**Background**

Shops that sell craft and clockwork pieces to adult collectors want a wind-up mechanical bird: a painted songbird on legs, standing on a plinth, whose wings and tail move. It stands on a mantelpiece and is shown to visitors several times a day. It needs no voice.

We are a small maker of wooden and clockwork goods, with lathes, mills, routers, a press, a bending bench and a paint room. Within reach are firms for casting, moulding, sheet work, gears, springs, 3D printing, plating and fasteners.

**Goals**

- Wings and tail rise and fall together: at least 20 mm at the wing tips and 10 mm at the tail tip.
- Between 0.8 and 1.6 beats a second, for at least 20 seconds on one winding.
- It moves for as long as a finger holds its control, with 8 N at most, and stops on release.
- Apart from that control, no drive shows while it stands on the shelf.
- An owner's clockmaker can oil and repair the drive without breaking glue or paint.

**Constraints**

- 200 a year. Workshop cost 260 euros at most, with tooling paid off over the first 400 birds.
- At most 340 mm long, 100 mm wide and 260 mm high; at most 800 g.
- Stands loose on a polished flat shelf, and must not scratch it.
- Heated rooms, 30 to 70 % relative humidity.
- Must survive 50 N from a thumb on the control, 0.5 N m on the winding, 20 N lengthwise on the head, and 10 N down on a wing tip or the tail tip.

**Design reasoning**

**What a beat costs**

Hands, not beats, set the strength here. Wings and tail weigh little: I estimate 12 N mm at the wing pivot for both wings and 22 N mm at the tail pivot. A finger on a wing tip makes about 1,000 N mm. So the drive can be small, provided that little of a hand's load reaches it.

The width limit keeps the wings as flat plates beside the flanks. At 12 degrees of swing a tip 122 mm from its pivot travels 26 mm. The tail needs only 5 degrees, 12 mm at its tip.

**Where the movement goes**

A spring movement in the body would put some 200 g on top of two thin legs and a key in the painted belly. I put it in the plinth, wound from below. The plinth is 163 by 79 by 28, pocketed to leave a 4 mm roof. The key folds flat under it, and felt pads keep wood and brass off the shelf.

The pull must then reach the bird unseen. A cord would do, but it leaves the return to weight alone, and a sticky pivot would hang the wings up. I use a 2 mm stainless rod inside the far leg, a 6 by 1 brass tube. Pulling it down lifts wings and tail, so it works in tension, and it also pushes them back.

**From one turn to three movements**

An eccentric with 1.25 throw swings a bell crank under the far foot, whose equal 7 mm arms move the rod 2.5 mm. In the belly the rod works a rocker on a 9.6 arm: 15 degrees. A second 9.6 arm pulls a 12 mm lever on the wing shaft, giving 12 degrees. A 12 mm crank pulls a 36 mm arm on the tail, giving 5.

The rocker needs 12 × 9.6/12 + 22 × 12/36 = 17 N mm, so the rod pulls 17/9.6 = 1.8 N.

With rigid links, 10 N on a wing tip would reach the 1.6 mm neck of the crank's ball stud as 1,000/12 = 83 N, 4.2 mm out: about 870 MPa, and it would bend. Both links are therefore hairpins of 1.2 mm spring steel, 1.7 and 0.7 N/mm. A hand that forces the wings through the whole beat and 4 degrees more stretches the wing link 3.3 mm: 5.7 N, or 6.7 with the wings' weight, and 6.7 × 28/0.288 = 650 MPa in the hairpin, which hard 301 strip, yielding near 950, bears. With the tail's weight added I take 8 N as the rod's worst load while a hand moves wings or tail, but not both.

After those 4 degrees each wing meets a steel pin in the flank, 28 mm from its pivot. Ten newtons on the tip put 35 N there and press about 5 MPa into the beech. The tail's root meets the body instead.

**Half a minute from one spring**

I buy a clock mainspring, 5.5 by 0.25 by 1,300, which gives 115 N mm wound and 73 after six turns. The barrel turns the cam arbor six times for each of its own turns, so six turns make 36 beats. At the end the cam arbor gets 73/6 = 12 N mm, about 9.5 after friction; the lift with its friction asks 4.3.

The surplus must be braked. An air fly is the usual answer, but to absorb the 0.5 N mm left over from a full spring at 1,500 rpm it would have to be about 67 across and 45 high: wider than the pocket, and three times the height between the plates. So two more gear stages, 5:1 and 4:1, spin an acetal rotor whose two steel shoes rub in a brass drum. I expect 1.4 beats a second falling to 1. It depends on dry friction and must be tried.

The button's spring holds a felt-padded finger against the rotor. At about 0.5 N/mm and 7.5 mm of compression it takes a little under 4 N to free it. With a friction coefficient of 0.3 the pad holds 3.7 × 0.3 × 6.7 = 7 N mm, against less than 1 from the wound spring. After 3 mm the button lands on a flanged collar in the plinth, so a 50 N thumb goes into wood.

**Beech that moves, brass that does not**

A moulded shell would need about seven tools. At some 3,000 euros each that is over 50 euros a bird across 400 birds, a fifth of the cost aim. Routed beech needs only fixtures. The body splits lengthwise, and its cavity opens toward the joint, so a router reaches it. The head is bored 30 wide and 37 deep, which takes 19 g off the top. The beak is solid, as nothing has to sound.

A tail fork that stopped 5 mm short of the body's tongue, with a slot open below, would show the brass tail arm from above and its edge from below. So the fork closes round the tongue, 0.6 mm off it, with a lip above and a lip below. The arm's end sits in a closed mortise, 12 mm deep. Seat and mortise are cut from the fork's mouth. The seat is round about the tail's pivot, so the gap stays the same as the tail swings.

Between 30 and 70 % humidity the 55 mm across the wing bushes can change by about 0.7 mm either way from the middle. The shaft has 0.8 in all to take it up. Fixed and moving wood stand at least 0.5 apart. The wings are glued to brass hubs, and the caps clamp these on squares of the shaft, so no wood lies in the clamp.

The cost aim settles the small metal too. Plates and levers are laser-cut brass strip with reamed or broached holes; shafts, caps and barrel are turned from bar; wheels and pinions are hobbed. The two acetal pieces are turned, not moulded. Bell crank, strap, ratchet and click are milled on waste blocks, so their inside corners are rounded. Four pivot caps are alike, and so are five shoulder screws. Mainspring, glass pupils, dowels, the rocker's pin, the stop pins, standard screws, nuts and clips are bought. There is no cable or hose; only the rod passes from plinth to bird.

**Closing it, and getting back in**

The wood is painted first, with glue faces masked. Rocker, wing shaft, tail arm and links go into the far half and the stroke is tried before the near half is glued on. The head follows, then the tail and the far leg. The movement is built on its bottom plate and run on the bench. The bird's legs are bonded into the feet, which are screwed to the plinth, and the movement slides home along the rod, whose pointed end finds a funnel in the lower swivel. Two nuts set the rod's length and with it the wings' rest.

For service, the movement comes out once the button, the rod's long nut and four screws are off. With the near wing off, a window and a driver hole in the flank reach the linkage, and both links come out there. The wing hides both openings.

**Check against the brief**

The model doesn't yet have the changes required below before release: its near half and tail arm are still glued, not screwed, and its ratchet wheel and barrel arbor are not specified as hardened.

- Travel: met, 26 mm and 12 mm against 20 and 10.
- Beat rate: to be tested; 1 to 1.4 a second expected.
- Running time: 36 beats last about 26 s even at the fastest expected rate; to be tested with it.
- Daily use: wear isn't worked out; each winding turns the dry shoes 720 times, so they need an endurance run.
- Control: met, 5 to 6 N at full stroke against 8. It stops on release. There is no latch, so a finger must stay on it.
- Hidden drive: met, only the button shows. The steepest view past the tail's lips ends on wood about 5 mm above or below the middle of the tail arm, which reaches only 3 there.
- Service: met for movement, links and oiling; missed for the rocker, the wing shaft and the tail arm, which stay shut in the glued body. Before release the near half and the tail arm must be held by screws instead of glue, and the head, joined to the far half alone, must still bear its 20 N. Places for the screws have to be worked out: of the three dowels between the halves, the near leg covers the lowest, and the wing hides only the hindmost.
- Size: met, 305 by 84 by 229 mm against 340 by 100 by 260; a tail pressed down adds about 3 mm.
- Mass: 610 g by estimate, nearer 700 g when the pieces are summed; under 800 g either way, to be weighed.
- Shelf: met, four felt pads.
- Humidity: to be tested. The wing shaft's float exceeds the estimated movement by only 0.1 mm, and the rocker's pin and the tail's sleeve are glued into both body halves.
- Thumb, 50 N: not shown. The collar's flange presses only about 2 MPa into the beech, but the 4 mm roof round it, 2 mm under the flange, must be worked out in bending, and thickened if too weak.
- Winding, 0.5 N m: to be tested. The ratchet's driving flat is the tightest place, near 290 MPa on average. Its edge sees about twice that, above C45's yield, near 350, so ratchet wheel and barrel arbor must be hardened before the test.
- Head, 20 N: 20 × 163 N mm over two tubes of 17 mm³ gives 96 MPa, so the tubes hold if left hard-drawn at the feet (yield above 300); the glued sockets and the roof under the feet are to be tested. Standing loose, the bird tips at about 2 N, and nothing this tall within 800 g would stand 20: the buyer must be asked whether the plinth is held.
- Wing tip, 10 N: met at the stop pin, with about 5 MPa where beech bears 7 or more across the grain.
- Tail tip, 10 N: to be tested. The root bears on the body with 80 N or more and may mark the paint, so the contact must be worked out, and padded or widened. Standing loose, the bird tips at about 4 N there, which belongs in the same question.
- Cost: not costed. Laser-cut strip, repeated pieces and the absence of moulds serve it, but the sum against 260 euros is due before release.

One more trade-off: lever, square and hub set each wing only to within 2 degrees, 4 mm at the tip.

design.py (build123d, millimetres) builds the pieces and their assembly, and ends with product, the parts list, where each made piece names the folder of its shop programs. Its other words: bodies: what moves as one, the first standing still; joins: how the copies of a body hold; joints: a tree, each at 0 in the pose drawn; flexible: thin and springy; stops: copies that meet at the end of a range; loops: pins that close a linkage; couples: gears, screws, belts and cables; followers: pushed along until they touch; springs: their two ends; order: each copy with the way it comes from, and how far; show: about six seconds of the product at work; along: threaded on before the wire is fixed; yearly: how many are made in a year; spec: the ratings, loads, sizes and flows of such a product. Part 1 of 3:

FILE: design.py
"""Wind-up songbird: painted beech on brass legs. A spring movement in the plinth works wings and tail through the far leg.

It beats for as long as the button is held. It has no voice: the beak is solid, and the plinth has no sound hole.
"""

import functools
import math

from build123d import *


def polar(r, angle, at=(0, 0)):
    return (at[0] + r * math.cos(math.radians(angle)), at[1] + r * math.sin(math.radians(angle)))


def bearing(a, b):
    return math.degrees(math.atan2(b[1] - a[1], b[0] - a[0]))


def leg_line(z):
    """x and z of both legs' axis at a height."""
    return (LEG_X + (z - BASE_TOP - FOOT_H) * math.tan(math.radians(LEG_LEAN)), z)


def on_barrel(at):
    """A place that is counted from the barrel's axis, toward the click's nose."""
    return polar(math.hypot(*at), CLICK_WAY + bearing((0, 0), at), BARREL_AT)


def capped(steps):
    """A shaft that is the same to both sides, and ends in the threads for two caps."""
    end = steps[-1][1] + RELIEF[CAP_THREAD]
    half = [*steps, (RELIEF_D[CAP_THREAD], end), (CAP_THREAD, end + STUD_L)]
    return [-half[-1][1], *((d, -z) for (d, _), (_, z) in zip(half[:0:-1], half[-2::-1])), *half]


def clipped(length):
    """A pivot that ends in the groove for an E-clip."""
    return [(PIN_D - PLAY, length), (CLIP_GROOVE, length + CLIP_T + PLAY), (PIN_D - PLAY, length + CLIP_END)]


# Fits
PLAY = 0.05  # off a journal
TIGHT, SNUG = 0.05, 0.02  # on a pressed seat, and on a long one with a knurl
GLUE = 0.1  # in a hole that is glued
KEYED = 0.03  # on a broached seat that clocks a lever or a wing
END_PLAY, END_SHAKE = 0.1, 0.3  # along a pin, and over an arbor
WOOD_PLAY = 0.5  # where wood moves with the seasons
FLAT = 0.5  # depth of a driving flat
LEAD_IN, WOOD_LEAD_IN = 0.3, 0.5
INSIDE_R = 1.6  # in the corners of small milled pieces
TAP_DRILL = {2: 1.6, 2.5: 2.05, 3: 2.5, 4: 3.3}
PITCH = {2: 0.4, 2.5: 0.45, 3: 0.5, 4: 0.7}
RELIEF, RELIEF_D = {2: 0.8, 3: 1, 4: 1.2}, {2: 1.5, 3: 2.3, 4: 3}  # behind a turned thread
PLATE_T, SHEET, LEVER_T = 1, 1.5, 2

# Plinth
PAD_D, PAD_T, PAD_SPAN = 7, 1, (135, 56)
BASE_L, BASE_W, BASE_H, BASE_CORNER, BASE_LEAN, BASE_EDGE = 163, 79, 28, 30, 4, 5
BASE_FOOT_R, BASE_SEAM_Z = 1.5, 5
SEAM_W, SEAM_DEPTH = 0.4, 0.3  # the fine lines along the plinth and across the breast
BASE_SEAM_Y = BASE_W / 2 - BASE_SEAM_Z * math.tan(math.radians(BASE_LEAN)) - SEAM_DEPTH
BASE_TOP = PAD_T + BASE_H
RECESS_DEPTH, POCKET_DEPTH, POCKET = 5.5, 24, (128, 58, 18)
CEILING = PAD_T + POCKET_DEPTH
PLATE, PLATE_GAP, PLATE_SCREWS = (146, 62, 27), 0.5, (139, 14)
PLATE_END_GAP = 1.5  # the movement goes home on the slant, along the rod
PLATE_SCREW_PLACES = [(x * PLATE_SCREWS[0] / 2, y * PLATE_SCREWS[1] / 2) for x in (-1, 1) for y in (-1, 1)]
RECESS = (PLATE[0] + 2 * PLATE_END_GAP, PLATE[1] + 2 * PLATE_GAP, PLATE[2] + PLATE_GAP)
PLATE_SCREW_D, PLATE_SCREW_L, PLATE_SCREW_HOLE, PLATE_PILOT = 2.2, 13, 2.6, 1.6  # the holes let the button be centred in its collar
ROD_WAY_D, ARBOR_ROOM = 7, (7, 1.5)

# Feet and legs; a foot's x counts from its leg
LEG_X, LEG_Y, LEG_D, LEG_WALL, LEG_LEAN = 1, 17, 6, 1, 14
FOOT_H, HEEL_X, HEEL_W, HEEL_R, HEEL_ROUND, ANKLE_X, ANKLE_RAMP, FOOT_EDGE = 14, 20, 19, 7, 4, -12, 4, 1.5
TOE_W, KNUCKLE_X = 7, -22
MID_TOE, SIDE_TOE = [(-56.5, 0), (-44, 11), (KNUCKLE_X, 13)], [(-46, 0), (-34, 11.3), (KNUCKLE_X, 12)]  # tip, crease, knuckle
CREASE_D, CREASE_DEPTH, FLUTE_D, FLUTE_DEPTH = 2, 0.8, 3, 0.5
FLUTES = [(KNUCKLE_X, 1.5 * TOE_W, 0), (SIDE_TOE[1][0], 1.5 * TOE_W, 5), (MID_TOE[1][0], TOE_W / 2, 6.5)]  # creases down a toe's side: x, that side's y, lower end
CLEFT_W, CLEFT_FLOOR, CLEFT_ENDS = 1.5, 10, (-46, -13)
FOOT_SOCKET, FOOT_WAY_D = 11, 3.5  # the way holds the rod within 0.9 of its swivel's middle
FOOT_SCREWS, FOOT_SCREW_D, FOOT_SCREW_L, FOOT_SCREW_HOLE, FOOT_PILOT = (-16, 10), 3, 12, 3.2, 2.1
FOOT_SCREW_PLACES = [(LEG_X + x, y) for y in (-LEG_Y, LEG_Y) for x in FOOT_SCREWS]
ROD_WAY_AT = (leg_line((CEILING + BASE_TOP) / 2)[0], LEG_Y)
LEG_START = polar(-FOOT_SOCKET, 90 - LEG_LEAN, leg_line(BASE_TOP + FOOT_H))
FAR_LEG_L = 76
SHIN_L, KNEE_ANGLE, KNEE_R, THIGH_L, HIP_FLAT, HIP_HOLE_D, HIP_HOLE_AT = 53, 12, 15, 17, 9.5, 3.1, 4.5
HIP_W, HIP_TAPER = math.pi * (LEG_D - LEG_WALL) / 2 + LEG_WALL, 1.2 * LEG_D
HIP_PIN_D, HIP_PIN_L, HIP_HEAD_D, HIP_HEAD_H, HIP_DIMPLE = 3, 12, 7, 1.2, 0.8
HIP_ROOM, HIP_ROOM_R = 1, 2.2  # round the leg's flat end

# Body; its side view counts from a point BIRD_Z above the floor, over the middle of the plinth
BIRD_Z = 120
KNEE = polar(KNEE_R, -LEG_LEAN + KNEE_ANGLE, polar(-KNEE_R, -LEG_LEAN, polar(SHIN_L, 90 - LEG_LEAN, LEG_START)))
THIGH_WAY = 90 - LEG_LEAN + KNEE_ANGLE
HIP_AT = polar(THIGH_L - HIP_HOLE_AT, THIGH_WAY, (KNEE[0], KNEE[1] - BIRD_Z))
HIP_Y = LEG_Y + LEG_D / 2 - 2 * LEG_WALL
FAR_LEG_END = polar(FAR_LEG_L, 90 - LEG_LEAN, (LEG_START[0], LEG_START[1] - BIRD_Z))
NECK_AT, NECK_TILT, NECK_R, NECK_HALF = (-48.5, 63), 12, 25, 22.5
BODY_ROWS = [  # belly x and y, back x and y, half width
    (*polar(-NECK_R, NECK_TILT, NECK_AT), *polar(NECK_R, NECK_TILT, NECK_AT), NECK_HALF),
    (-70.5, 42, -17, 62.5, 26), (-71.5, 25, -10, 58.5, 28.5), (-68, 8, -3, 54.5, 29.5), (-60, -7, 4.5, 50.5, 30), (-47, -19, 11.5, 46, 30),
    (-31, -28, 18, 41.5, 30), (-14, -33.5, 24.5, 37, 29.5), (4, -36, 31, 32, 28),
    (22, -35, 37, 27, 25), (40, -29, 42.5, 22, 20), (57, -16, 47.5, 16, 13)]
VENT_NOTCH, VENT_R = [(34, -36), (21, -22), (62, -22), (62, -36)], 2.6
SEAM_Y, SEAM_END = 35, -48
HOLLOWS = {  # depth: outline
    9: [(-64, 28), (-63, 41), (-54, 49), (-44, 55), (-32, 52), (-18, 53), (-3, 46), (14, 35), (29, 24), (39, 13),
        (42, 0), (36, -13), (23, -17), (9, -17), (-4, -26), (-20, -24), (-37, -18), (-51, -6), (-60, 9)],
    16: [(-60, 28), (-58, 40), (-51, 48), (-42, 53), (-31, 50), (-18, 49), (-3, 39), (14, 28), (28, 16),
         (36, 3), (32, -8), (20, -9), (7, -12), (-5, -21), (-20, -18), (-36, -10), (-49, 1), (-57, 14)],
    20: [(-54, 30), (-51, 42), (-41, 49), (-29, 46), (-24, 36), (-21, 24), (-13, 20), (-3, 23), (5, 24), (14, 19), (20, 9.5),
         (15.5, 4), (5, 3), (2, -8), (-7, -15), (-22, -11), (-38, -1), (-50, 13)],
    23: [(-48, 27), (-43, 35), (-33, 36), (-26, 29), (-21, 20), (-12, 18), (-2, 18), (3, 11), (0, -1), (-7, -9), (-17, -7.5), (-29, -1), (-42, 12)]}
CHEEK_Y = 16  # the floors between which the rocker turns, and the bosses of the stop pins
# With the near wing off, oiler and driver reach the linkage, and both links come out, through a window and a hole that the wing covers
WINDOW, WINDOW_R, DRIVER_WAY = [(-20, 9), (-8, 6), (16.5, 6), (18, -5), (28, -5), (29, 11), (16, 20), (-20, 17)], 3.5, 6
DOWELS, DOWEL_D, DOWEL_L = [(-62, 52), (14, -28.5), (46, -12)], 4, 16
NECK_DOWEL_X, NECK_DOWEL_Y, NECK_DOWEL_D, NECK_DOWEL_L = 16, 9, 6, 20
NECK_DOWEL_AT = polar(NECK_DOWEL_X, NECK_TILT, NECK_AT)
HOLE_EXTRA = 0.5  # under a dowel's or pin's end
ROD_BORE, SWIVEL_ROOM = LEG_D - 2 * LEG_WALL, (13, 7, 20.5)
TONGUE_R, TONGUE_HALF, TONGUE_L, TONGUE_TILT = 10, 5, 16, 15
CHANNEL_DEPTH, ARM_ROOM = 1.7, 1.5

# Head, counted from the middle of the neck
HEAD_ROWS = [  # height, front, back, half width
    (0, -NECK_R, NECK_R, NECK_HALF), (8, -28.5, 24.5, 23.5), (16, -31, 24.5, 25), (24, -31.5, 24, 25), (32, -29.5, 22, 23.5),
    (39, -25.5, 17.5, 19), (44, -19, 10.5, 13), (46.5, -11.5, 2.5, 6), (47.1, -5.5, -3.5, 0.9)]
EYE_AT, EYE_SEAT, EYE_D, EYE_T, EYE_EDGE = (-5.5, 25.5), 23.3, 12, 2.4, 0.8
PUPIL_D, PUPIL_RISE = 6.5, 1.5
BEAK_AT, BEAK_WAY, BEAK_L, BEAK_H, BEAK_W, BEAK_BULGE, BEAK_TIP = (-28.3, 30.5), 158.5, 37, 20, 17, 1.3, 0.09
TENON_D, TENON_L, TENON_LEAD, SKULL_X, SKULL_D, SKULL_DEPTH = 8, 7, 0.6, -2, 30, 37

# Wings, counted from their pivot along their length
WING_AT, WING_Y, WING_T, WING_EDGE, WING_TIP_R, WING_SWING = (-37.5, 43), 31.5, 5, 2, 2.8, 12
WING_DROOP, WING_TIP, WING_TIP_ARC = 34, (119.5, 0), (-48, 120)
WING_LINE = [(100, 8.5), (81.5, 12), (46, 19), (16, 19), (2.5, 17), (-10, 9.5), (-14, 3), (-14.5, -3.5),
             (-11.5, -10.5), (2, -20.5), (17, -25.5), (55.5, -27), (88, -19.5), (105, -12.5)]
FEATHERS = [[(30, 3.5), (70.5, 0.5), (110, 3.5)], [(30.5, -12.5), (61, -15.5), (95.5, -13)], [(77.5, 10), (84.5, 9.5), (92, 9)]]
COVERTS = [[(44.5, 17), (43.5, 12.5), (39.5, 9.5)], [(39.5, 9.5), (39, 5.5), (43, 2)], [(43, 2), (41, -2.5), (36, -5.5)],
           [(36, -5.5), (35.5, -10.5), (39, -14)], [(39, -14), (38.5, -19), (34, -22.5)]]
CUT_W, CUT_DEPTH = 1, 0.6
STOP_R, STOP_D, STOP_L, STOP_REACH = 28, 4, 16, 2.5  # a pin 10.5 deep in the flank: 10 N on the wing's tip press 5 MPa into the wood
STOP_SLOT_W, STOP_SLOT_DEPTH, STOP_SPARE = 5.2, 3, 3  # its slot under the wing, and the degrees that this runs on past the beat
STOP_AT, STOP_Y = polar(STOP_R, -WING_DROOP, WING_AT), WING_Y + STOP_REACH - STOP_L

# Tail, counted from its pivot along its length
TAIL_AT, TAIL_TILT, TAIL_SWING = (61, 6), 20, 5
TAIL_ROWS = [  # along, half width, height of the edge and of the crest
    (-14, 11, 11.5, 12.5), (12, 12, 9, 12), (38, 15, 5, 11.5), (64, 20, 2, 12), (90, 25.5, 1.5, 12.5), (114, 27, 1.5, 11.5), (137, 27, -2, 3.5)]
VALLEY, VANE = (0.33, 0.72), (0.7, 0.66)  # between and on the three vanes, as parts of half width and rise
TAIL_ROOT, TAIL_HALF = [(-7.5, 15), (-10, -10.5)], 10
TAIL_SIDE = [(14, TAIL_HALF), (68, 18.5), (106, 24), (120.5, 22.5), (127.5, 16), (127.5, 8.5)]
TAIL_TIP = [(131.5, 5.5), (133.5, 0)]
VANE_CUT = [(98, 19), (125, 16)]  # along each outer vane, seen from above
TAIL_UNDER = [(12, -13), (35, -11), (68, -9), (95, -8), (113, -6), (126, -2), (135, 2.5)]
TAIL_BLEND, FORK_END, FORK_HALF = 30, 4, 6
FORK_SEAT_R = TONGUE_R + 0.6  # the fork's lips reach round the body's tongue, and hide the tail arm
SCOOP_AXIS = -18
SCOOP = [(16, SCOOP_AXIS), (90, 3), (164, SCOOP_AXIS)]
TANG_END, TANG_TOP, TANG_W, KERF_MOUTH = 22, 3, 6, 4
KERF_ROUND, KERF_SPARE = 1.6, 1  # for the mortise's round ends, and past the tang

# Pivots
CAP_D, CAP_H, CAP_RIM, CAP_EYE_D, CAP_EYE_DEPTH = 11.5, 5.5, 1, 4, 0.3
CAP_THREAD, CAP_HOLE, STUD_L = 3, 4.6, 3
JOURNAL_D, BUSH_D, BUSH_L, FLANGE_D, FLANGE_T, FLANGE_SEAT_D = 5, 7, 3.7, 10, 0.5, 12
SHAFT_D, WING_BUSH_Y, SHAFT_FLOAT = 6, 27, 0.4
# Each wing is glued to a brass hub, whose flatted flange is let into it. The cap clamps the hub on a square of the shaft, against its shoulder.
# Lever, square and flange together set a wing to within 2 degrees
HUB_SQUARE, HUB_FLANGE_D, HUB_FLANGE_W, HUB_FLANGE_T, HUB_SEAT_L, HUB_SEAT_R = 3.5, 14, 9, 1.5, 16, 2.2
HUB_Y = WING_BUSH_Y + FLANGE_T + SHAFT_FLOAT

# Linkage in the body
THROW = 1.25
LEVER_Y = 12.4  # near face of the levers beside the rod
PIN_D, BOSS_R, EYE_R, LINK_R = 3, 5, 3.5, 3
SCREW_THREAD, SCREW_HOLE, SCREW_HEAD_D, SCREW_HEAD_H, SCREW_SLOT, SHOULDER_L = 2, 2.1, 5, 1.2, (1, 0.6), 1.8
ROCKER_SWING, ROD_ARM, TAIL_CRANK, WING_LEVER, TAIL_ARM, ROCKER_PIN_L = 15, 9.6, 12, 12, 36, 45
ROD_ANGLE, WING_CRANK_ANGLE, WING_LEVER_ANGLE, TAIL_ARM_ANGLE = ROCKER_SWING / 2 - LEG_LEAN, 75, -118.5, 164
ROD_TOP = (leg_line(BIRD_Z - 1)[0], -1)
ROCKER_AT = polar(-ROD_ARM, ROD_ANGLE, ROD_TOP)
WING_LINK = [polar(ROD_ARM, WING_CRANK_ANGLE, ROCKER_AT), polar(WING_LEVER, WING_LEVER_ANGLE, WING_AT)]
TAIL_LINK = [polar(TAIL_CRANK, ROD_ANGLE, ROCKER_AT), polar(TAIL_ARM, TAIL_ARM_ANGLE, TAIL_AT)]
# The links are springs of 1.7 and 0.7 N/mm: a hand brings wings or tail to their stops with 8 N at most on the rod.
# They are drawn without the stretch that the weight gives them, which the rod's nuts take up
LINK_T, LINK_W, LINK_BEND = 1.2, 1.2, 4
WING_LOOP, TAIL_LOOP = (24, 34, 28), (8, math.dist(*TAIL_LINK), 38)  # a hairpin's two legs along its link, and its reach
WING_LEVER_ARMS, ROCKER_ARMS, TAIL_CRANK_ARMS = [(WING_LEVER, WING_LEVER_ANGLE)], [(ROD_ARM, ROD_ANGLE), (ROD_ARM, WING_CRANK_ANGLE)], [(TAIL_CRANK, ROD_ANGLE)]
ARM_KNEE, ARM_EYE, TANG_KNEE = (-15, 2), polar(TAIL_ARM, TAIL_ARM_ANGLE - TAIL_TILT), (10, TANG_TOP - TANG_W / 2)
ROD_D, ROD_OVER, ROD_THREADS, ROD_POINT = 2, (6, 2.5), (14, 7), 0.5
SWIVEL_HOLE, SWIVEL_FUNNEL = 2.2, 3.2  # in the lower swivel, which leads the rod's point in
NUT_H, LONG_NUT_H = 1.6, 4  # the long one stands clear of the crank, for a box spanner
SWIVEL_D, SWIVEL_FLATS, CLIP_GROOVE, CLIP_T, CLIP_END = 5, 3.5, 2.3, 0.6, 1.7
ROD_BORE_L = math.dist(FAR_LEG_END, ROD_TOP) - SWIVEL_D

# Movement: 115 to 73 N mm at the barrel over the first six of its eleven turns; each gives 6 beats, and 120 turns of the governor.
# Clock oil goes on every pivot, the ball, the crank pin, the swivels, the rocker pin, the link eyes and the bushes, and grease on mainspring and teeth:
# so oiled, the lift asks 33 N mm of the barrel. Governor drum, shoes and brake pad stay dry, and hold it to between 1.4 and 1 beats a second.
# Heights count from the upper face of the bottom plate
DECK = PAD_T + RECESS_DEPTH
PILLAR_D, PILLAR_H, SPIGOT_D, SPIGOT_L, PILLAR_SCREW, PILLAR_SCREW_L = 5.5, 14, 4, 0.8, 2.5, 5
UPPER_DECK = PILLAR_H + SHEET
PILLAR_THREAD = PILLAR_SCREW_L + 1
MODULE, SHIFT, BACKLASH, PRESSURE_ANGLE = 0.5, 0.3, 0.05, 20
PINION_TEETH, BARREL_TEETH, SECOND_TEETH, THIRD_TEETH = 12, 72, 60, 48
PIVOT_D, WHEEL_SEAT_D, SEAT_D, ARBOR_D, KEY_JOURNAL_D = 2, 3, 4, 5, 6
CRANK_ARM, CRANK_Z, CRANK_HUB_R, CRANK_EYE_R = 7, 5.2, 3, 3
BALL_D, BALL_NECK, BALL_SEAT, STUD_COLLAR = 3, 1.6, 2.5, (3.5, 1.5)
CRANK_HALF_SWING = math.degrees(math.asin(THROW / CRANK_ARM))
FINGER_TIP, CRANK_TIP = polar(CRANK_ARM, 90 - CRANK_HALF_SWING), polar(CRANK_ARM, 180 - LEG_LEAN - CRANK_HALF_SWING)
ROD_FOOT = leg_line(DECK + CRANK_Z + CRANK_TIP[1])
CRANK_AT = (ROD_FOOT[0] - CRANK_TIP[0], DECK + CRANK_Z)
ROD_L = math.dist(ROD_FOOT, (ROD_TOP[0], BIRD_Z + ROD_TOP[1])) + sum(ROD_OVER)
POST_Y, POST, POST_SCREWS, POST_SEAT_D, CRANK_PIN_HEAD, ACCESS_D = 21, (16, 6, 8), 11, 3.5, (4.5, 0.8), 8
CRANK_L = POST_Y - END_PLAY - LEVER_Y
ECCENTRIC_R, ECCENTRIC_Z, ECCENTRIC_T, ECCENTRIC_LIP = 5, 10.6, 3.2, (5.8, 0.45)
STRAP_L, STRAP_RIM, STRAP_EYE_R, STRAP_GAP = 9, 1.8, 3.2, (1.8, 3.6)
STRAP_Z = CRANK_Z + FINGER_TIP[1] - LEVER_T / 2
CAM_AT = (CRANK_AT[0] + STRAP_L, 2.5)
BALL_AT = (CRANK_AT[0] + THROW, CAM_AT[1])
BALL_REACH = LEVER_Y - CAM_AT[1]
BARREL_WAY, THIRD_WAY, GOVERNOR_WAY, CLICK_WAY = 213, -8, -50, 58  # the barrel's teeth pass the lower swivel by 1.2
BARREL_AT = polar(MODULE * (BARREL_TEETH + PINION_TEETH) / 2, BARREL_WAY, CAM_AT)
THIRD_AT = polar(MODULE * (SECOND_TEETH + PINION_TEETH) / 2, THIRD_WAY, CAM_AT)
GOVERNOR_AT = polar(MODULE * (THIRD_TEETH + PINION_TEETH) / 2, GOVERNOR_WAY, THIRD_AT)
SECOND_Z, THIRD_Z, BARREL_Z, ROTOR_Z = 0.4, 3.5, 2.3, 6.5
CAM_PINION, THIRD_PINION, GOVERNOR_PINION = (SECOND_Z + SHEET, 5.3), (SECOND_Z, THIRD_Z), (2.8, ROTOR_Z)
BARREL_D, BARREL_BORE, BARREL_H, BARREL_WALL, BARREL_FACE, LID_D = 32, 30, 8, 1, 2.5, 30.8
BARREL_BOSS_D, BARREL_BOSS_L, LID_Z = 8, BARREL_Z - END_PLAY, BARREL_Z + BARREL_H - BARREL_WALL  # bosses shut barrel and lid in between the plates
CORE_D, CORE_SLOT_W, CORE_SLOT = 8, 1, 1.3  # the coils bind the spring's inner end into this slot
MAINSPRING_W, MAINSPRING_T, MAINSPRING_COILS, COIL_R = 5.5, 0.25, 22, 13.5
# The outer end has a keyhole, and hangs under the head of a steel hook that is riveted into the wall: wound tight, it pulls 46 N, 31 of them inward.
HOOK_WAY, HOOK_Z, HOOK_SHANK_D, HOOK_NECK, HOOK_HEAD, HOOK_RIVET = -120, BARREL_WALL + MAINSPRING_T + MAINSPRING_W / 2, 1.5, (2.2, 0.5), (3.4, 0.5), (2.3, 0.4)
HOOK_R = math.sqrt(BARREL_BORE ** 2 - HOOK_NECK[0] ** 2) / 2  # where its shoulder meets the wall
KEYHOLE_D, KEYHOLE_L, SPRING_END = 3.6, 3, 18  # the strip runs on so many degrees past the hook
RATCHET_TEETH, RATCHET_R, RATCHET_ROOT, RATCHET_FILLET, RATCHET_LAND = 12, 7, 5, 0.55, 3
CLICK_AT, CLICK_NOSE = (7.5, -11), [(-1.8, 0), (-0.8, 6.5), (-2.05, 10.9), (0.9, 10.9), (2.9, 0)]
LEAF_T, LEAF_W, LEAF_X, LEAF_TIP = 0.8, 0.8, 12.5, (9, -4.5)
LEAF_SCREWS, LEAF_FOOT_R, LEAF_TIE_W = [(11, -30), (0, -13)], 3, 2.4  # far apart, so that the leaf presses wherever they sit in their holes
LEAF_SCREW_L, LEAF_HOLES = 4, [(at, SCREW_THREAD + 0.2) for at in LEAF_SCREWS]
ROTOR_D, ROTOR_T, ROTOR_BORE, SHOE_D, SHOE_L, SHOE_BORE, SHOE_GAP = 17, 6, 3, 3.9, 5.5, 4, 0.3
DRUM_D, DRUM_BORE, DRUM_H, DRUM_FLOOR, DRUM_SPIGOT = 20, 18, 7, 1, 5
SHOE_FLOOR = DRUM_BORE / 2 - SHOE_L - SHOE_GAP
KEY_D, KEY_T, KEY_THREAD, BAIL_WIRE, BAIL, BAIL_R, BAIL_GRIP, BAIL_PINCH = 12, 4, 4, 1.6, (24, 14), 4, 2.5, 2

# Button and brake
BUTTON_AT, BUTTON_D, BUTTON_RISE, BUTTON_CAP, BUTTON_EDGE, BUTTON_NECK_D, COLLAR_FLANGE = (45.5, 0), 10, 11.5, 9.5, 0.6, 8.5, (12, 1)
STROKE, BUTTON_L, COLLAR_BORE, COLLAR_D = 3, 14, 9, 10.5
BUTTON_Z = BASE_TOP + BUTTON_RISE - BUTTON_L
COLLAR_Z = BASE_TOP + BUTTON_RISE - BUTTON_CAP - STROKE - COLLAR_FLANGE[1]  # the button lands on the collar, and this on the wood
SPRING_D, SPRING_WIRE, SPRING_COILS, SPRING_FREE, SPRING_L = 5.5, 0.45, 6, 16.5, 9  # the brake lets go at 3.6 N
SPRING_ROOM = (6, DECK + UPPER_DECK + SPRING_L - BUTTON_Z)
STEM_D, STEM_THREAD_L, BRAKE_PAD_D, BRAKE_R, FORK_EYE_D = 4, 4.5, 4, 6.7, 6.2
BUTTON_HOLE = SPRING_ROOM[1] + STEM_THREAD_L + 2
FINGER_Z = ROTOR_Z - PAD_T - SHEET
BRAKE_AT = polar(BRAKE_R, GOVERNOR_WAY + 90, GOVERNOR_AT)

# The movement's plates, with holes of (place, diameter)
PILLARS, TOP_CORNER, TOP_MARGIN = [(-32, -2), (17, -21), (BUTTON_AT[0], 12)], (BUTTON_AT[0], -13), 5
TOP_WINDOWS = [((-21.5, -4), 9), ((8.5, -16.5), 5), ((18, 3), 11), ((35, 6), 10)]
POST_AT = (CRANK_AT[0], POST_Y + POST[1] / 2)
FINGER_PAD, FINGER_EYE = ((x - BUTTON_AT[0], y - BUTTON_AT[1]) for x, y in (BRAKE_AT, PILLARS[2]))
TRAIN_HOLES = [*((at, SPIGOT_D) for at in PILLARS), (CAM_AT, PIVOT_D), (THIRD_AT, PIVOT_D)]
BOTTOM_REAMED = [*TRAIN_HOLES, (BARREL_AT, KEY_JOURNAL_D), (GOVERNOR_AT, PIVOT_D), (BUTTON_AT, PIN_D)]
BOTTOM_CUT = [*((at, PLATE_SCREW_HOLE) for at in PLATE_SCREW_PLACES),
              *(((POST_AT[0] + x * POST_SCREWS / 2, POST_AT[1]), PILLAR_SCREW + 0.2) for x in (-1, 1)), ((leg_line(DECK - PLATE_T / 2)[0], LEG_Y), ACCESS_D)]
TOP_REAMED = [*TRAIN_HOLES, (BARREL_AT, SEAT_D), (GOVERNOR_AT, DRUM_SPIGOT), (BUTTON_AT, STEM_D)]
TOP_CUT = [(on_barrel(CLICK_AT), SCREW_HOLE), *((on_barrel(at), d) for at, d in LEAF_HOLES), *TOP_WINDOWS]
HEAD_ROOMS = [BARREL_AT, on_barrel(CLICK_AT)]  # in the plinth's ceiling

# Turned pieces, as (diameter, where that step ends) from the first place on
PINION_D = MODULE * (PINION_TEETH + 2 + 2 * SHIFT)
LOW_PIVOT, HIGH_PIVOT = [-PLATE_T, (PIVOT_D - PLAY, PLAY)], (PIVOT_D - PLAY, UPPER_DECK - END_PLAY)
CAM_ARBOR = [*LOW_PIVOT, (WHEEL_SEAT_D + TIGHT, CAM_PINION[0]), (PINION_D, CAM_PINION[1]), (ARBOR_D, ECCENTRIC_Z),
             (SEAT_D + TIGHT, PILLAR_H - END_SHAKE), HIGH_PIVOT]
THIRD_ARBOR = [*LOW_PIVOT, (WHEEL_SEAT_D, THIRD_PINION[0]), (PINION_D, THIRD_Z), (WHEEL_SEAT_D + TIGHT, THIRD_Z + SHEET + LEAD_IN),
               (WHEEL_SEAT_D - LEAD_IN, PILLAR_H - END_SHAKE), HIGH_PIVOT]
GOVERNOR_ARBOR = [*LOW_PIVOT, (SEAT_D, GOVERNOR_PINION[0]), (PINION_D, ROTOR_Z), (ROTOR_BORE + TIGHT, PILLAR_H - DRUM_FLOOR - END_SHAKE), HIGH_PIVOT]
KEY_Z, RATCHET_Z = -PLATE_T - END_SHAKE - END_PLAY, UPPER_DECK + END_PLAY
CORE = (BARREL_Z + BARREL_WALL + END_PLAY, LID_Z - END_PLAY)
# 0.5 N m on the key put 65 MPa on the arbor's shoulder, and 130 in its neck.
BARREL_ARBOR = [KEY_Z - KEY_T, (KEY_THREAD, KEY_Z - RELIEF[KEY_THREAD]), (RELIEF_D[KEY_THREAD], KEY_Z), (KEY_JOURNAL_D - PLAY, CORE[0]), (CORE_D, CORE[1]),
                (ARBOR_D - PLAY, PILLAR_H - END_SHAKE), (SEAT_D - PLAY, RATCHET_Z + SHEET), (CLIP_GROOVE, RATCHET_Z + SHEET + CLIP_T + PLAY),
                (PIN_D, RATCHET_Z + SHEET + CLIP_END)]
PILLAR = [-SPIGOT_L, (SPIGOT_D - PLAY, 0), (PILLAR_D, PILLAR_H), (SPIGOT_D - PLAY, PILLAR_H + SPIGOT_L)]
STEM_TOP = UPPER_DECK + SPRING_L
STEM = [KEY_Z, (PIN_D - PLAY, FINGER_Z + SHEET), (ARBOR_D, PILLAR_H - 1), (STEM_D - PLAY, STEM_TOP),
        (RELIEF_D[CAP_THREAD], STEM_TOP + RELIEF[CAP_THREAD]), (CAP_THREAD, STEM_TOP + STEM_THREAD_L)]
CLIP_Y = LEVER_Y - END_PLAY
SWIVEL = [-SWIVEL_D / 2, (SWIVEL_D, SWIVEL_D / 2), *clipped(LEG_Y - CLIP_Y)]
CRANK_PIN = [-POST[1] - CRANK_PIN_HEAD[1], (CRANK_PIN_HEAD[0], -POST[1]), (POST_SEAT_D + SNUG, 0), *clipped(POST_Y - CLIP_Y)]
BUSH = [-BUSH_L, (BUSH_D - GLUE, 0), (FLANGE_D, FLANGE_T)]
# One sleeve runs through both body halves. The tail pin turns in it, and the tail arm lies round it, on its collar.
TAIL_BUSH = [-TONGUE_HALF - FLANGE_T, (BUSH_D - GLUE, -CHANNEL_DEPTH), (FLANGE_D, -LEVER_T / 2 - END_PLAY), (BUSH_D - GLUE, TONGUE_HALF + FLANGE_T)]
WING_HUB = [HUB_Y - WING_Y, (BUSH_D - GLUE, 0), (HUB_FLANGE_D, HUB_FLANGE_T), (BUSH_D - GLUE, WING_T)]
HOOK_STEM = [-HOOK_NECK[1] - HOOK_HEAD[1], (HOOK_HEAD[0], -HOOK_NECK[1]), (HOOK_NECK[0], 0)]
HOOK_GRIP = BARREL_D / 2 - HOOK_R
HOOK = [*HOOK_STEM, (HOOK_SHANK_D - PLAY, HOOK_GRIP), (HOOK_RIVET[0], HOOK_GRIP + HOOK_RIVET[1])]
COLLAR = [CEILING - COLLAR_Z, (COLLAR_D - GLUE, 0), COLLAR_FLANGE]
ROCKER_HUB = [WOOD_PLAY - CHEEK_Y, (SHAFT_D, CHEEK_Y - WOOD_PLAY)]
LID = [0, (LID_D + TIGHT, BARREL_WALL), (BARREL_BOSS_D, PILLAR_H - 2 * END_PLAY - LID_Z)]
ECCENTRIC = [0, (2 * ECCENTRIC_LIP[0], ECCENTRIC_LIP[1]), (2 * ECCENTRIC_R - 2 * PLAY, ECCENTRIC_T)]
ROTOR = [0, (ROTOR_D, ROTOR_T)]
DRUM = [-DRUM_H, (DRUM_D, 0), (DRUM_SPIGOT - PLAY, SHEET)]
KEY_HUB = [-KEY_T, (KEY_D, 0)]
WING_SHAFT = capped([(SHAFT_D, WING_BUSH_Y - BUSH_L - SHAFT_FLOAT), (JOURNAL_D - PLAY, WING_Y + WING_T - RELIEF[CAP_THREAD])])
TAIL_PIN = capped([(JOURNAL_D - PLAY, TAIL_HALF - RELIEF[CAP_THREAD])])
LINK_SCREW = [-SHEET - NUT_H - LEAD_IN, (SCREW_THREAD, -RELIEF[SCREW_THREAD]), (RELIEF_D[SCREW_THREAD], 0), (PIN_D - PLAY, SHOULDER_L),
              (SCREW_HEAD_D, SHOULDER_L + SCREW_HEAD_H)]

# Driving flats, as (diameter, from, to)
WING_FLAT = (SHAFT_D, -LEVER_Y, -WING_BUSH_Y + BUSH_L)
HUB_FLATS = [(SHAFT_D, -LEVER_Y, -CHEEK_Y), (SHAFT_D, -LEVER_T / 2, CHEEK_Y)]
RATCHET_FLAT = (SEAT_D - PLAY, RATCHET_Z, RATCHET_Z + SHEET + END_PLAY)

UP, DOWN = (Align.CENTER, Align.CENTER, Align.MIN), (Align.CENTER, Align.CENTER, Align.MAX)


# Sketches that several pieces share

def turned_section(steps, bore=0, edge=LEAD_IN, mouth=0):
    """Half the section of a stepped round piece, with its outer corners chamfered, and by mouth both ends of its bore."""
    places, radii = [steps[0], *(z for _, z in steps[1:])], [bore / 2, *(d / 2 for d, _ in steps[1:]), bore / 2]
    points = [(bore / 2 + mouth, places[0])]
    for k in range(1, len(radii) - 1):
        r, a, b = radii[k], places[k - 1], places[k]
        low, high = (min(edge, (r - other) / 3, (b - a) / 4) for other in (radii[k - 1], radii[k + 1]))
        points += [(r - low, a), (r, a + low)] if low > 0 else [(r, a)]
        points += [(r, b - high), (r - high, b)] if high > 0 else [(r, b)]
    points += [(bore / 2 + mouth, places[-1])] + ([(bore / 2, places[-1] - mouth), (bore / 2, places[0] + mouth)] if mouth else [])
    with BuildSketch(Plane.XZ) as section:
        Polygon(*points, align=None)
    return section.sketch


def bar(a, b, ra, rb):
    """Two round ends and the tangents between them."""
    way, spread = bearing(a, b), math.degrees(math.acos((ra - rb) / math.dist(a, b)))
    with BuildSketch() as outline:
        with BuildLine():
            first = ThreePointArc(polar(ra, way + spread, a), polar(-ra, way, a), polar(ra, way - spread, a))
            second = ThreePointArc(polar(rb, way - spread, b), polar(rb, way, b), polar(rb, way + spread, b))
            Line(first @ 1, second @ 0)
            Line(second @ 1, first @ 0)
        make_face()
    return outline.sketch


def dee(d):
    """The hole for a shaft with a driving flat toward +y."""
    with BuildSketch() as outline:
        Circle(d / 2)
        with Locations((0, d - FLAT)):
            Rectangle(d, d, mode=Mode.SUBTRACT)
    return outline.sketch


def gear_outline(teeth, shift):
    """Involute teeth; one stands on +x."""
    pitch_r, alpha = MODULE * teeth / 2, math.radians(PRESSURE_ANGLE)
    base, tip, root = pitch_r * math.cos(alpha), pitch_r + MODULE * (1 + shift), pitch_r - MODULE * (1.25 - shift)
    involute = lambda r: math.tan(a := math.acos(min(base / r, 1))) - a
    thick = MODULE * (math.pi / 2 + 2 * shift * math.tan(alpha)) - BACKLASH
    half = lambda r: math.degrees(thick / (2 * pitch_r) + involute(pitch_r) - involute(r))
    low = max(base, root)
    with BuildLine() as tooth:
        for hand in (-1, 1):
            ThreePointArc(*(polar(r, hand * half(r)) for r in (low, (low + tip) / 2, tip)))
            if low > root:
                Line(*(polar(r, hand * half(low)) for r in (root, low)))
        ThreePointArc(*(polar(tip, hand * half(tip)) for hand in (-1, 0, 1)))
        ThreePointArc(*(polar(root, a) for a in (half(low), 180 / teeth, 360 / teeth - half(low))))
    return Face(Wire([edge.rotate(Axis.Z, k * 360 / teeth) for k in range(teeth) for edge in tooth.edges()]))


def faired(rows):
    """The rows, and one more on a fair curve between each two."""
    rows = [[3 * a - 3 * b + c for a, b, c in zip(*rows[:3])], *rows, [3 * c - 3 * b + a for a, b, c in zip(*rows[-3:])]]
    between = [[(9 * (b + c) - a - d) / 16 for a, b, c, d in zip(*rows[k:k + 4])] for k in range(len(rows) - 3)]
    return [*(row for pair in zip(rows[1:], between) for row in pair), rows[-2]]


def across(a, b):
    """The plane of a rib from a to b in the side view."""
    a, b = Vector(*a), Vector(*b)
    return Plane((a + b) / 2, x_dir=b - a, z_dir=(b - a).cross(Vector(0, 0, 1)))


def along(at, way, z=0):
    """A plane at a place of the side view, whose normal points that way."""
    return Plane((*at, z), x_dir=(0, 0, 1), z_dir=(*polar(1, way), 0))


# Plinth, feet and legs

def make_base():
    with BuildPart() as base:
        with BuildSketch():
            RectangleRounded(BASE_L, BASE_W, BASE_CORNER)
        extrude(amount=BASE_H, taper=BASE_LEAN)
        fillet(base.edges().group_by(Axis.Z)[-1], BASE_EDGE)
        fillet(base.edges().group_by(Axis.Z)[0], BASE_FOOT_R)
        with Locations((0, 0, BASE_SEAM_Z)), GridLocations(0, 2 * BASE_SEAM_Y + BASE_W, 1, 2):
            Box(BASE_L, BASE_W, SEAM_W, mode=Mode.SUBTRACT)
        with BuildSketch():
            RectangleRounded(*RECESS)
        extrude(amount=RECESS_DEPTH, mode=Mode.SUBTRACT)
        with BuildSketch():
            RectangleRounded(*POCKET)
        extrude(amount=POCKET_DEPTH, mode=Mode.SUBTRACT)
        with Locations((0, 0, RECESS_DEPTH)), Locations(*PLATE_SCREW_PLACES):
            Cylinder(PLATE_PILOT / 2, PLATE_SCREW_L, align=UP, mode=Mode.SUBTRACT)
        with Locations(BUTTON_AT):
            Cylinder(COLLAR_D / 2, BASE_H, align=UP, mode=Mode.SUBTRACT)
        with Locations((*BUTTON_AT, COLLAR_Z - PAD_T)):
            Cylinder((COLLAR_FLANGE[0] + GLUE) / 2, BASE_H, align=UP, mode=Mode.SUBTRACT)
        with Locations((0, 0, POCKET_DEPTH)), Locations(*HEAD_ROOMS):
            Cylinder(ARBOR_ROOM[0] / 2, ARBOR_ROOM[1], align=UP, mode=Mode.SUBTRACT)
        with Locations(ROD_WAY_AT):
            Cylinder(ROD_WAY_D / 2, BASE_H, align=UP, mode=Mode.SUBTRACT)
        with Locations(*(Pos(x, y, POCKET_DEPTH) * Rot(180, 0, 0) for x, y in FOOT_SCREW_PLACES)):
            CounterSinkHole(FOOT_SCREW_HOLE / 2, FOOT_SCREW_D, BASE_H, 90)
    return base.part


def toe(line, y):
    tip, crease, knuckle = line
    with BuildPart() as part:
        with BuildSketch(Plane.XZ.offset(-y)):
            with BuildLine():
                back = TangentArc(knuckle, crease, tangent=(-1, 0))
                TangentArc(crease, tip, tangent=back % 1)
                Polyline(knuckle, (ANKLE_X + ANKLE_RAMP, knuckle[1]), (ANKLE_X + ANKLE_RAMP, 0), tip)
            make_face()
        extrude(amount=TOE_W / 2, both=True)
        crest = [e for e in part.edges() if (e @ 0.5).Z > 0 and (e @ 0.5).X < ANKLE_X and abs((e @ 0.5).Y) > abs(y) + 1]
        chamfer(crest, FOOT_EDGE)
        with Locations(*((x, y, z - CREASE_DEPTH + CREASE_D / 2) for x, z in (crease, knuckle))):
            Cylinder(CREASE_D / 2, 2 * TOE_W, rotation=(90, 0, 0), mode=Mode.SUBTRACT)
    return part.part


def make_foot():
    toes = [toe(MID_TOE, 0), toe(SIDE_TOE, -TOE_W), toe(SIDE_TOE, TOE_W)]
    with BuildPart() as foot:
        with BuildSketch() as sole:
            with Locations(((ANKLE_X + HEEL_X) / 2, 0)):
                Rectangle(HEEL_X - ANKLE_X, HEEL_W)
            fillet(sole.vertices().group_by(Axis.X)[-1], HEEL_R)
        extrude(amount=FOOT_H)
        chamfer(foot.edges().group_by(Axis.Z)[-1].sort_by(Axis.X)[1:], FOOT_EDGE)
        with BuildSketch(Plane.XZ), Locations((HEEL_X, 0)):
            RectangleRounded(2 * (HEEL_X - ANKLE_X), FOOT_H, HEEL_ROUND, align=(Align.MAX, Align.MIN))
        extrude(amount=HEEL_W, both=True, mode=Mode.INTERSECT)
        with BuildSketch(Plane.XZ):
            Polygon((ANKLE_X, SIDE_TOE[-1][1]), (ANKLE_X + ANKLE_RAMP, FOOT_H), (ANKLE_X, FOOT_H), align=None)
        extrude(amount=HEEL_W, both=True, mode=Mode.SUBTRACT)
        add(toes)
        with BuildSketch(Plane.XY.offset(CLEFT_FLOOR)), Locations((sum(CLEFT_ENDS) / 2, 0)), GridLocations(0, TOE_W, 1, 2):
            SlotCenterToCenter(CLEFT_ENDS[1] - CLEFT_ENDS[0], CLEFT_W)
        extrude(amount=FOOT_H, mode=Mode.SUBTRACT)
        with Locations(*((x, hand * (y + FLUTE_D / 2 - FLUTE_DEPTH), z) for x, y, z in FLUTES for hand in (-1, 1))):
            Cylinder(FLUTE_D / 2, FOOT_H, align=UP, mode=Mode.SUBTRACT)
        with Locations((0, 0, FOOT_H)):
            Cone(0, LEG_D / 2 + WOOD_LEAD_IN, LEG_D / 2 + WOOD_LEAD_IN, align=DOWN, mode=Mode.SUBTRACT)
        with Locations(Pos(0, 0, FOOT_H) * Rot(0, LEG_LEAN, 0) * Pos(0, 0, -FOOT_SOCKET)):
            Cylinder((LEG_D + GLUE) / 2, 2 * FOOT_SOCKET, align=UP, mode=Mode.SUBTRACT)
            Cone(0, (LEG_D + GLUE) / 2, 0.3 * (LEG_D + GLUE), align=DOWN, mode=Mode.SUBTRACT)
            Cylinder(FOOT_WAY_D / 2, FOOT_H, align=DOWN, mode=Mode.SUBTRACT)
        with Locations(*((x, 0) for x in FOOT_SCREWS)):
            Cylinder(FOOT_PILOT / 2, FOOT_SCREW_L - (BASE_TOP - CEILING) + HOLE_EXTRA, align=UP, mode=Mode.SUBTRACT)
    return foot.part


def make_far_leg():
    with BuildPart() as leg:
        with BuildSketch():
            Circle(LEG_D / 2)
            Circle(ROD_BORE / 2, mode=Mode.SUBTRACT)
        extrude(amount=FAR_LEG_L)
    return leg.part


def make_near_leg():
    with BuildLine(Plane.XZ) as path:
        shin = Line((0, 0), (0, SHIN_L))
        knee = JernArc(shin @ 1, shin % 1, KNEE_R, KNEE_ANGLE)
    end = path.line.edges().sort_by(Axis.Z)[-1]
    thigh = Plane(end @ 1, x_dir=(math.cos(math.radians(KNEE_ANGLE)), 0, math.sin(math.radians(KNEE_ANGLE))), z_dir=end % 1)
    taper, flat = thigh.offset(THIGH_L - HIP_FLAT - HIP_TAPER), thigh.offset(THIGH_L - HIP_FLAT)
    with BuildPart() as leg:
        with BuildSketch():
            Circle(LEG_D / 2)
            Circle(ROD_BORE / 2, mode=Mode.SUBTRACT)
        sweep(path=path.line)
        with BuildSketch(thigh):
            Circle(LEG_D / 2)
            Circle(ROD_BORE / 2, mode=Mode.SUBTRACT)
        extrude(amount=THIGH_L - HIP_FLAT - HIP_TAPER)
        with BuildSketch(taper):
            SlotOverall(LEG_D + 0.02, LEG_D)
        with BuildSketch(flat), Locations((0, LEG_WALL - LEG_D / 2)):
            SlotOverall(HIP_W, 2 * LEG_WALL)
        loft()
        with BuildSketch(flat), Locations((0, LEG_WALL - LEG_D / 2)):
            SlotOverall(HIP_W, 2 * LEG_WALL)
        extrude(amount=HIP_FLAT)
        with Locations(thigh.offset(THIGH_L - HIP_HOLE_AT)):
            Cylinder(HIP_HOLE_D / 2, 2 * LEG_D, rotation=(90, 0, 0), mode=Mode.SUBTRACT)
    return leg.part


def make_hip_pin():
    with BuildPart() as pin:
        with BuildSketch(Plane.XZ):
            with BuildLine():
                Polyline((0, HIP_HEAD_H), (0, -HIP_PIN_L), (HIP_PIN_D / 2 - LEAD_IN, -HIP_PIN_L), (HIP_PIN_D / 2, LEAD_IN - HIP_PIN_L),
                         (HIP_PIN_D / 2, 0), (HIP_HEAD_D / 2, 0), (HIP_HEAD_D / 2, HIP_HEAD_H / 3))
                TangentArc((0, HIP_HEAD_H), (HIP_HEAD_D / 2, HIP_HEAD_H / 3), tangent=(1, 0))
            make_face()
        revolve(axis=Axis.Z)
        with Locations((0, 0, HIP_HEAD_H)):
            Cone(0, HIP_DIMPLE, HIP_DIMPLE, align=DOWN, mode=Mode.SUBTRACT)
    return pin.part


# Body, head, wings and tail: drawn in side view, with z toward the near side

@functools.cache
def flank():
    """The outside of half the body."""
    with BuildPart() as skin:
        for *ends, half in faired(BODY_ROWS):
            with BuildSketch(across(ends[:2], ends[2:])):
                with BuildLine():
                    rib = EllipticalCenterArc((0, 0), math.dist(ends[:2], ends[2:]) / 2, half, start_angle=0, arc_size=180)
                    Line(rib @ 1, rib @ 0)
                make_face()
        loft()
    return skin.part


def seam_line():
    """Points of the glue line across the breast, as x and z."""
    cut = section(flank(), Plane.XZ.offset(-SEAM_Y)).edges().sort_by(SortBy.LENGTH)[-1]
    points = sorted((p.X, p.Z) for p in cut.positions([k / 40 for k in range(41)]))
    return [p for p in points if p[0] < SEAM_END]


def vent_notch():
    with BuildSketch() as notch:
        Polygon(*VENT_NOTCH, align=None)
        fillet(notch.vertices().sort_by(Axis.X)[0], VENT_R)
    return notch.sketch


def tongue_outline():
    return bar(TAIL_AT, polar(-TONGUE_L, TONGUE_TILT, TAIL_AT), TONGUE_R, TONGUE_R)


def channel_outline():
    """The room in which the tail arm swings."""
    wide = BOSS_R + ARM_ROOM
    parts = [bar((0, 0), ARM_KNEE, wide, BOSS_R), bar(ARM_KNEE, ARM_EYE, BOSS_R, wide), bar((0, 0), TANG_KNEE, wide, BOSS_R + ARM_ROOM / 2)]
    with BuildSketch() as room, Locations(Pos(*TAIL_AT) * Rot(0, 0, TAIL_TILT + TAIL_SWING / 2)):
        add(parts)
    return room.sketch


def hollow_outline(depth):
    with BuildSketch() as room:
        with BuildLine():
            Spline(*HOLLOWS[depth], periodic=True)
        make_face()
    return room.sketch

@functools.cache
def body_half():
    """What both halves share."""
    skin, seam, notch, tongue, channel = flank(), seam_line(), vent_notch(), tongue_outline(), channel_outline()
    rooms = {depth: hollow_outline(depth) for depth in HOLLOWS}
    with BuildPart() as half:
        add(skin)
        extrude(notch, amount=WING_Y, both=True, mode=Mode.SUBTRACT)
        with BuildSketch(Plane.XZ.offset(-SEAM_Y)):
            with BuildLine():
                line = Spline((seam[1][0], -seam[1][1]), *seam)
                offset(line, SEAM_DEPTH)
            make_face()
        extrude(amount=SEAM_W / 2, both=True, mode=Mode.SUBTRACT)
        extrude(tongue, amount=TONGUE_HALF, dir=(0, 0, 1))
        for depth, room in rooms.items():
            extrude(room, amount=depth, dir=(0, 0, 1), mode=Mode.SUBTRACT)
        extrude(channel, amount=CHANNEL_DEPTH, dir=(0, 0, 1), mode=Mode.SUBTRACT)
        with Locations(WING_AT, TAIL_AT):
            Cylinder(BUSH_D / 2, WING_Y, align=UP, mode=Mode.SUBTRACT)
        with Locations((*WING_AT, WING_BUSH_Y)):
            Cylinder(FLANGE_SEAT_D / 2, WING_T, align=UP, mode=Mode.SUBTRACT)
        with Locations((*STOP_AT, STOP_Y)):
            Cylinder((STOP_D + GLUE) / 2, STOP_L, align=UP, mode=Mode.SUBTRACT)
        with Locations(*DOWELS):
            Cylinder((DOWEL_D + GLUE) / 2, DOWEL_L / 2 + HOLE_EXTRA, align=UP, mode=Mode.SUBTRACT)
        with Locations(ROCKER_AT):
            Cylinder((PIN_D + GLUE) / 2, ROCKER_PIN_L / 2 + HOLE_EXTRA, align=UP, mode=Mode.SUBTRACT)
        with Locations(along(NECK_DOWEL_AT, 90 + NECK_TILT, NECK_DOWEL_Y)):
            Cylinder((NECK_DOWEL_D + GLUE) / 2, NECK_DOWEL_L + 2 * HOLE_EXTRA, mode=Mode.SUBTRACT)
    return half.part


def hip_seat_outline():
    r = HIP_W / 2 + HIP_ROOM
    return bar(polar(HIP_HOLE_AT - 2 * HIP_ROOM, THIGH_WAY, HIP_AT), polar(-THIGH_L, THIGH_WAY, HIP_AT), r, r)


def hip_relief_outline():
    with BuildSketch() as room, Locations(Pos(*HIP_AT) * Rot(0, 0, THIGH_WAY) * Pos(HIP_HOLE_AT - HIP_FLAT + FLAT, 0)):
        RectangleRounded(THIGH_L, HIP_W + HIP_ROOM, HIP_ROOM_R, align=(Align.MAX, Align.CENTER))
    return room.sketch


def window_outline():
    with BuildSketch() as window:
        Polygon(*WINDOW, align=None)
        fillet(window.vertices(), WINDOW_R)
    return window.sketch


def make_near_half():
    shared, seat, relief, window = body_half(), hip_seat_outline(), hip_relief_outline(), window_outline()
    with BuildPart() as half:
        add(shared)
        extrude(window, amount=WING_Y, dir=(0, 0, 1), mode=Mode.SUBTRACT)
        with Locations(WING_LINK[1]):
            Cylinder(DRIVER_WAY / 2, WING_Y, align=UP, mode=Mode.SUBTRACT)
        extrude(Pos(0, 0, HIP_Y) * seat, amount=WING_Y, dir=(0, 0, 1), mode=Mode.SUBTRACT)
        extrude(Pos(0, 0, LEG_Y - LEG_D / 2) * relief, amount=WING_Y, dir=(0, 0, 1), mode=Mode.SUBTRACT)
        with Locations((*HIP_AT, HIP_Y)):
            Cylinder(HIP_HOLE_D / 2, HIP_PIN_L - 2 * LEG_WALL + HOLE_EXTRA, align=DOWN, mode=Mode.SUBTRACT)
    return half.part


def swivel_room_outline():
    reach = (SWIVEL_ROOM[0] - SWIVEL_ROOM[1]) / 2
    return bar(polar(reach - THROW, 90 - LEG_LEAN, ROD_TOP), polar(-reach - THROW, 90 - LEG_LEAN, ROD_TOP), SWIVEL_ROOM[1] / 2, SWIVEL_ROOM[1] / 2)


def make_far_half():
    shared, room = mirror(body_half(), Plane.XY), swivel_room_outline()
    with BuildPart() as half:
        add(shared)
        extrude(room, amount=SWIVEL_ROOM[2], dir=(0, 0, -1), mode=Mode.SUBTRACT)
        with Locations(along(FAR_LEG_END, 90 - LEG_LEAN, -LEG_Y)):
            Cylinder((LEG_D + GLUE) / 2, FAR_LEG_L, align=DOWN, mode=Mode.SUBTRACT)
            Cone((LEG_D + GLUE) / 2, 0, 0.3 * (LEG_D + GLUE), align=UP, mode=Mode.SUBTRACT)
            Cylinder(ROD_BORE / 2, ROD_BORE_L, align=UP, mode=Mode.SUBTRACT)
    return half.part


def make_head():
    with BuildPart() as head:
        for height, front, back, half in faired(HEAD_ROWS):
            with BuildSketch(across((front, height), (back, height))):
                Ellipse((back - front) / 2, half)
        loft()
        with Locations(along(BEAK_AT, BEAK_WAY)):
            Cylinder(BEAK_H, BEAK_L, align=UP, mode=Mode.SUBTRACT)
            Cylinder((TENON_D + GLUE) / 2, TENON_L + HOLE_EXTRA, align=DOWN, mode=Mode.SUBTRACT)
        with Locations(*(Pos(*EYE_AT) * Rot(turn, 0, 0) * Pos(0, 0, EYE_SEAT) for turn in (0, 180))):
            Cylinder((EYE_D + GLUE) / 2, 2 * EYE_T, align=UP, mode=Mode.SUBTRACT)
        with Locations(*(along((NECK_DOWEL_X, 0), 90, z) for z in (-NECK_DOWEL_Y, NECK_DOWEL_Y))):
            Cylinder((NECK_DOWEL_D + GLUE) / 2, NECK_DOWEL_L + 2 * HOLE_EXTRA, mode=Mode.SUBTRACT)
        with Locations(along((SKULL_X, 0), 90)):
            Cylinder(SKULL_D / 2, 2 * SKULL_DEPTH, mode=Mode.SUBTRACT)
    return head.part


def make_beak():
    corners = [(BEAK_W / 2, 0), (0, BEAK_H / 2), (-BEAK_W / 2, 0), (0, -BEAK_H / 2)]
    with BuildPart() as beak:
        for z, size in ((0, 1), (BEAK_L, BEAK_TIP)):
            with BuildSketch(Plane.XY.offset(z)):
                with BuildLine():
                    for a, b in zip(corners, corners[1:] + corners[:1]):
                        SagittaArc(Vector(a) * size, Vector(b) * size, -BEAK_BULGE * size)
                make_face()
        loft()
        Cylinder(TENON_D / 2, TENON_L, align=DOWN)
        chamfer(beak.edges().group_by(Axis.Z)[0], TENON_LEAD)
    return beak.part


def make_eye_ring():
    with BuildPart() as ring:
        with BuildSketch():
            Circle(EYE_D / 2)
            Circle((PUPIL_D + GLUE) / 2, mode=Mode.SUBTRACT)
        extrude(amount=EYE_T)
        fillet(ring.edges().group_by(Axis.Z)[-1].sort_by(SortBy.RADIUS)[-1], EYE_EDGE)
    return ring.part


def make_pupil():
    with BuildPart() as pupil:
        with BuildSketch(Plane.XZ):
            with BuildLine():
                Polyline((0, EYE_T + PUPIL_RISE), (0, 0), (PUPIL_D / 2, 0), (PUPIL_D / 2, EYE_T - FLAT))
                TangentArc((0, EYE_T + PUPIL_RISE), (PUPIL_D / 2, EYE_T - FLAT), tangent=(1, 0))
            make_face()
        revolve(axis=Axis.Z)
    return pupil.part


def wing_outline():
    with BuildSketch() as outline:
        with BuildLine():
            tip = CenterArc(WING_TIP, WING_TIP_R, *WING_TIP_ARC)
            Spline(tip @ 1, *WING_LINE, tip @ 0, tangents=(tip % 1, tip % 0))
        make_face()
    return outline.sketch


def wing_seat():
    """The recess that takes the hub's flange."""
    with BuildSketch() as seat:
        RectangleRounded(HUB_SEAT_L, HUB_FLANGE_W + GLUE, HUB_SEAT_R, rotation=WING_DROOP)
    return seat.sketch


def stop_slot():
    with BuildSketch() as slot:
        SlotArc(Edge.make_three_point_arc(*(polar(STOP_R, angle) for angle in (STOP_SPARE, -WING_SWING / 2, -WING_SWING - STOP_SPARE))), STOP_SLOT_W)
    return slot.sketch


def make_near_wing():
    outline, seat, slot = wing_outline(), wing_seat(), stop_slot()
    with BuildPart() as wing:
        extrude(outline, amount=WING_T, dir=(0, 0, 1))
        fillet(wing.edges().group_by(Axis.Z)[-1], WING_EDGE)
        for points in FEATHERS + COVERTS:
            with BuildSketch(Plane.XY.offset(WING_T - CUT_DEPTH)):
                SlotArc(Edge.make_three_point_arc(*points), CUT_W)
            extrude(amount=WING_T, dir=(0, 0, 1), mode=Mode.SUBTRACT)
        Cylinder(BUSH_D / 2, WING_T, align=UP, mode=Mode.SUBTRACT)
        extrude(seat, amount=HUB_FLANGE_T, dir=(0, 0, 1), mode=Mode.SUBTRACT)
        extrude(slot, amount=STOP_SLOT_DEPTH, dir=(0, 0, 1), mode=Mode.SUBTRACT)
    return wing.part


def make_far_wing():
    near = make_near_wing()
    with BuildPart() as wing:
        mirror(near, Plane.XY)
    return wing.part


def tail_plan():
    with BuildSketch(Plane.XZ) as plan:
        with BuildLine():
            Polyline((TAIL_ROWS[0][0] + 1, 0), (TAIL_ROWS[0][0] + 1, TAIL_HALF), TAIL_SIDE[0])
            Spline(*TAIL_SIDE, tangents=((1, 0.1), (-0.3, -1)))
            ThreePointArc(TAIL_SIDE[-1], *TAIL_TIP)
            mirror(about=Plane.XZ)
        make_face()
    return plan.sketch


def fork_outline():
    with BuildSketch(Plane.XZ) as fork, Locations((FORK_END, 0)):
        Rectangle(FORK_END - TAIL_ROWS[0][0], 2 * FORK_HALF, align=(Align.MAX, Align.CENTER))
    return fork.sketch


def kerf_outline():
    """The mortise for the tail arm's tang, seen from the fork's mouth."""
    with BuildSketch(Plane.YZ.offset(FORK_END)) as kerf, Locations((TANG_TOP - TANG_W / 2, 0)):
        SlotOverall(TANG_W + KERF_ROUND, LEVER_T + GLUE)
    return kerf.sketch


@functools.cache
def vanes():
    """The tail's upper side, three vanes wide."""
    with BuildPart() as fan:
        for x, half, edge, crest in faired(TAIL_ROWS):
            valley, vane = ((out * half, edge + up * (crest - edge)) for out, up in (VALLEY, VANE))
            with BuildSketch(Plane((x, 0, 0), x_dir=(0, 0, -1), z_dir=(1, 0, 0))):
                with BuildLine():
                    ThreePointArc((-half, edge), (-vane[0], vane[1]), (-valley[0], valley[1]))
                    ThreePointArc((-valley[0], valley[1]), (0, crest), valley)
                    ThreePointArc(valley, vane, (half, edge))
                    Polyline((half, edge), (half, SCOOP_AXIS), (-half, SCOOP_AXIS), (-half, edge))
                make_face()
        loft()
    return fan.part


def vane_cut(hand):
    """The upright plane of the cut along an outer vane, and points of the cut's floor in it."""
    a, b = (Vector(x, 0, hand * z) for x, z in VANE_CUT)
    plane = Plane(a, x_dir=b - a, z_dir=(b - a).cross(Vector(0, 1, 0)))
    crests = [vanes().find_intersection_points(Axis(a + (b - a) * k / 6 + Vector(0, TAIL_ARM, 0), (0, -1, 0)))[0][0] for k in range(7)]
    return plane, [(plane.to_local_coords(p).X, p.Y - CUT_DEPTH) for p in crests]
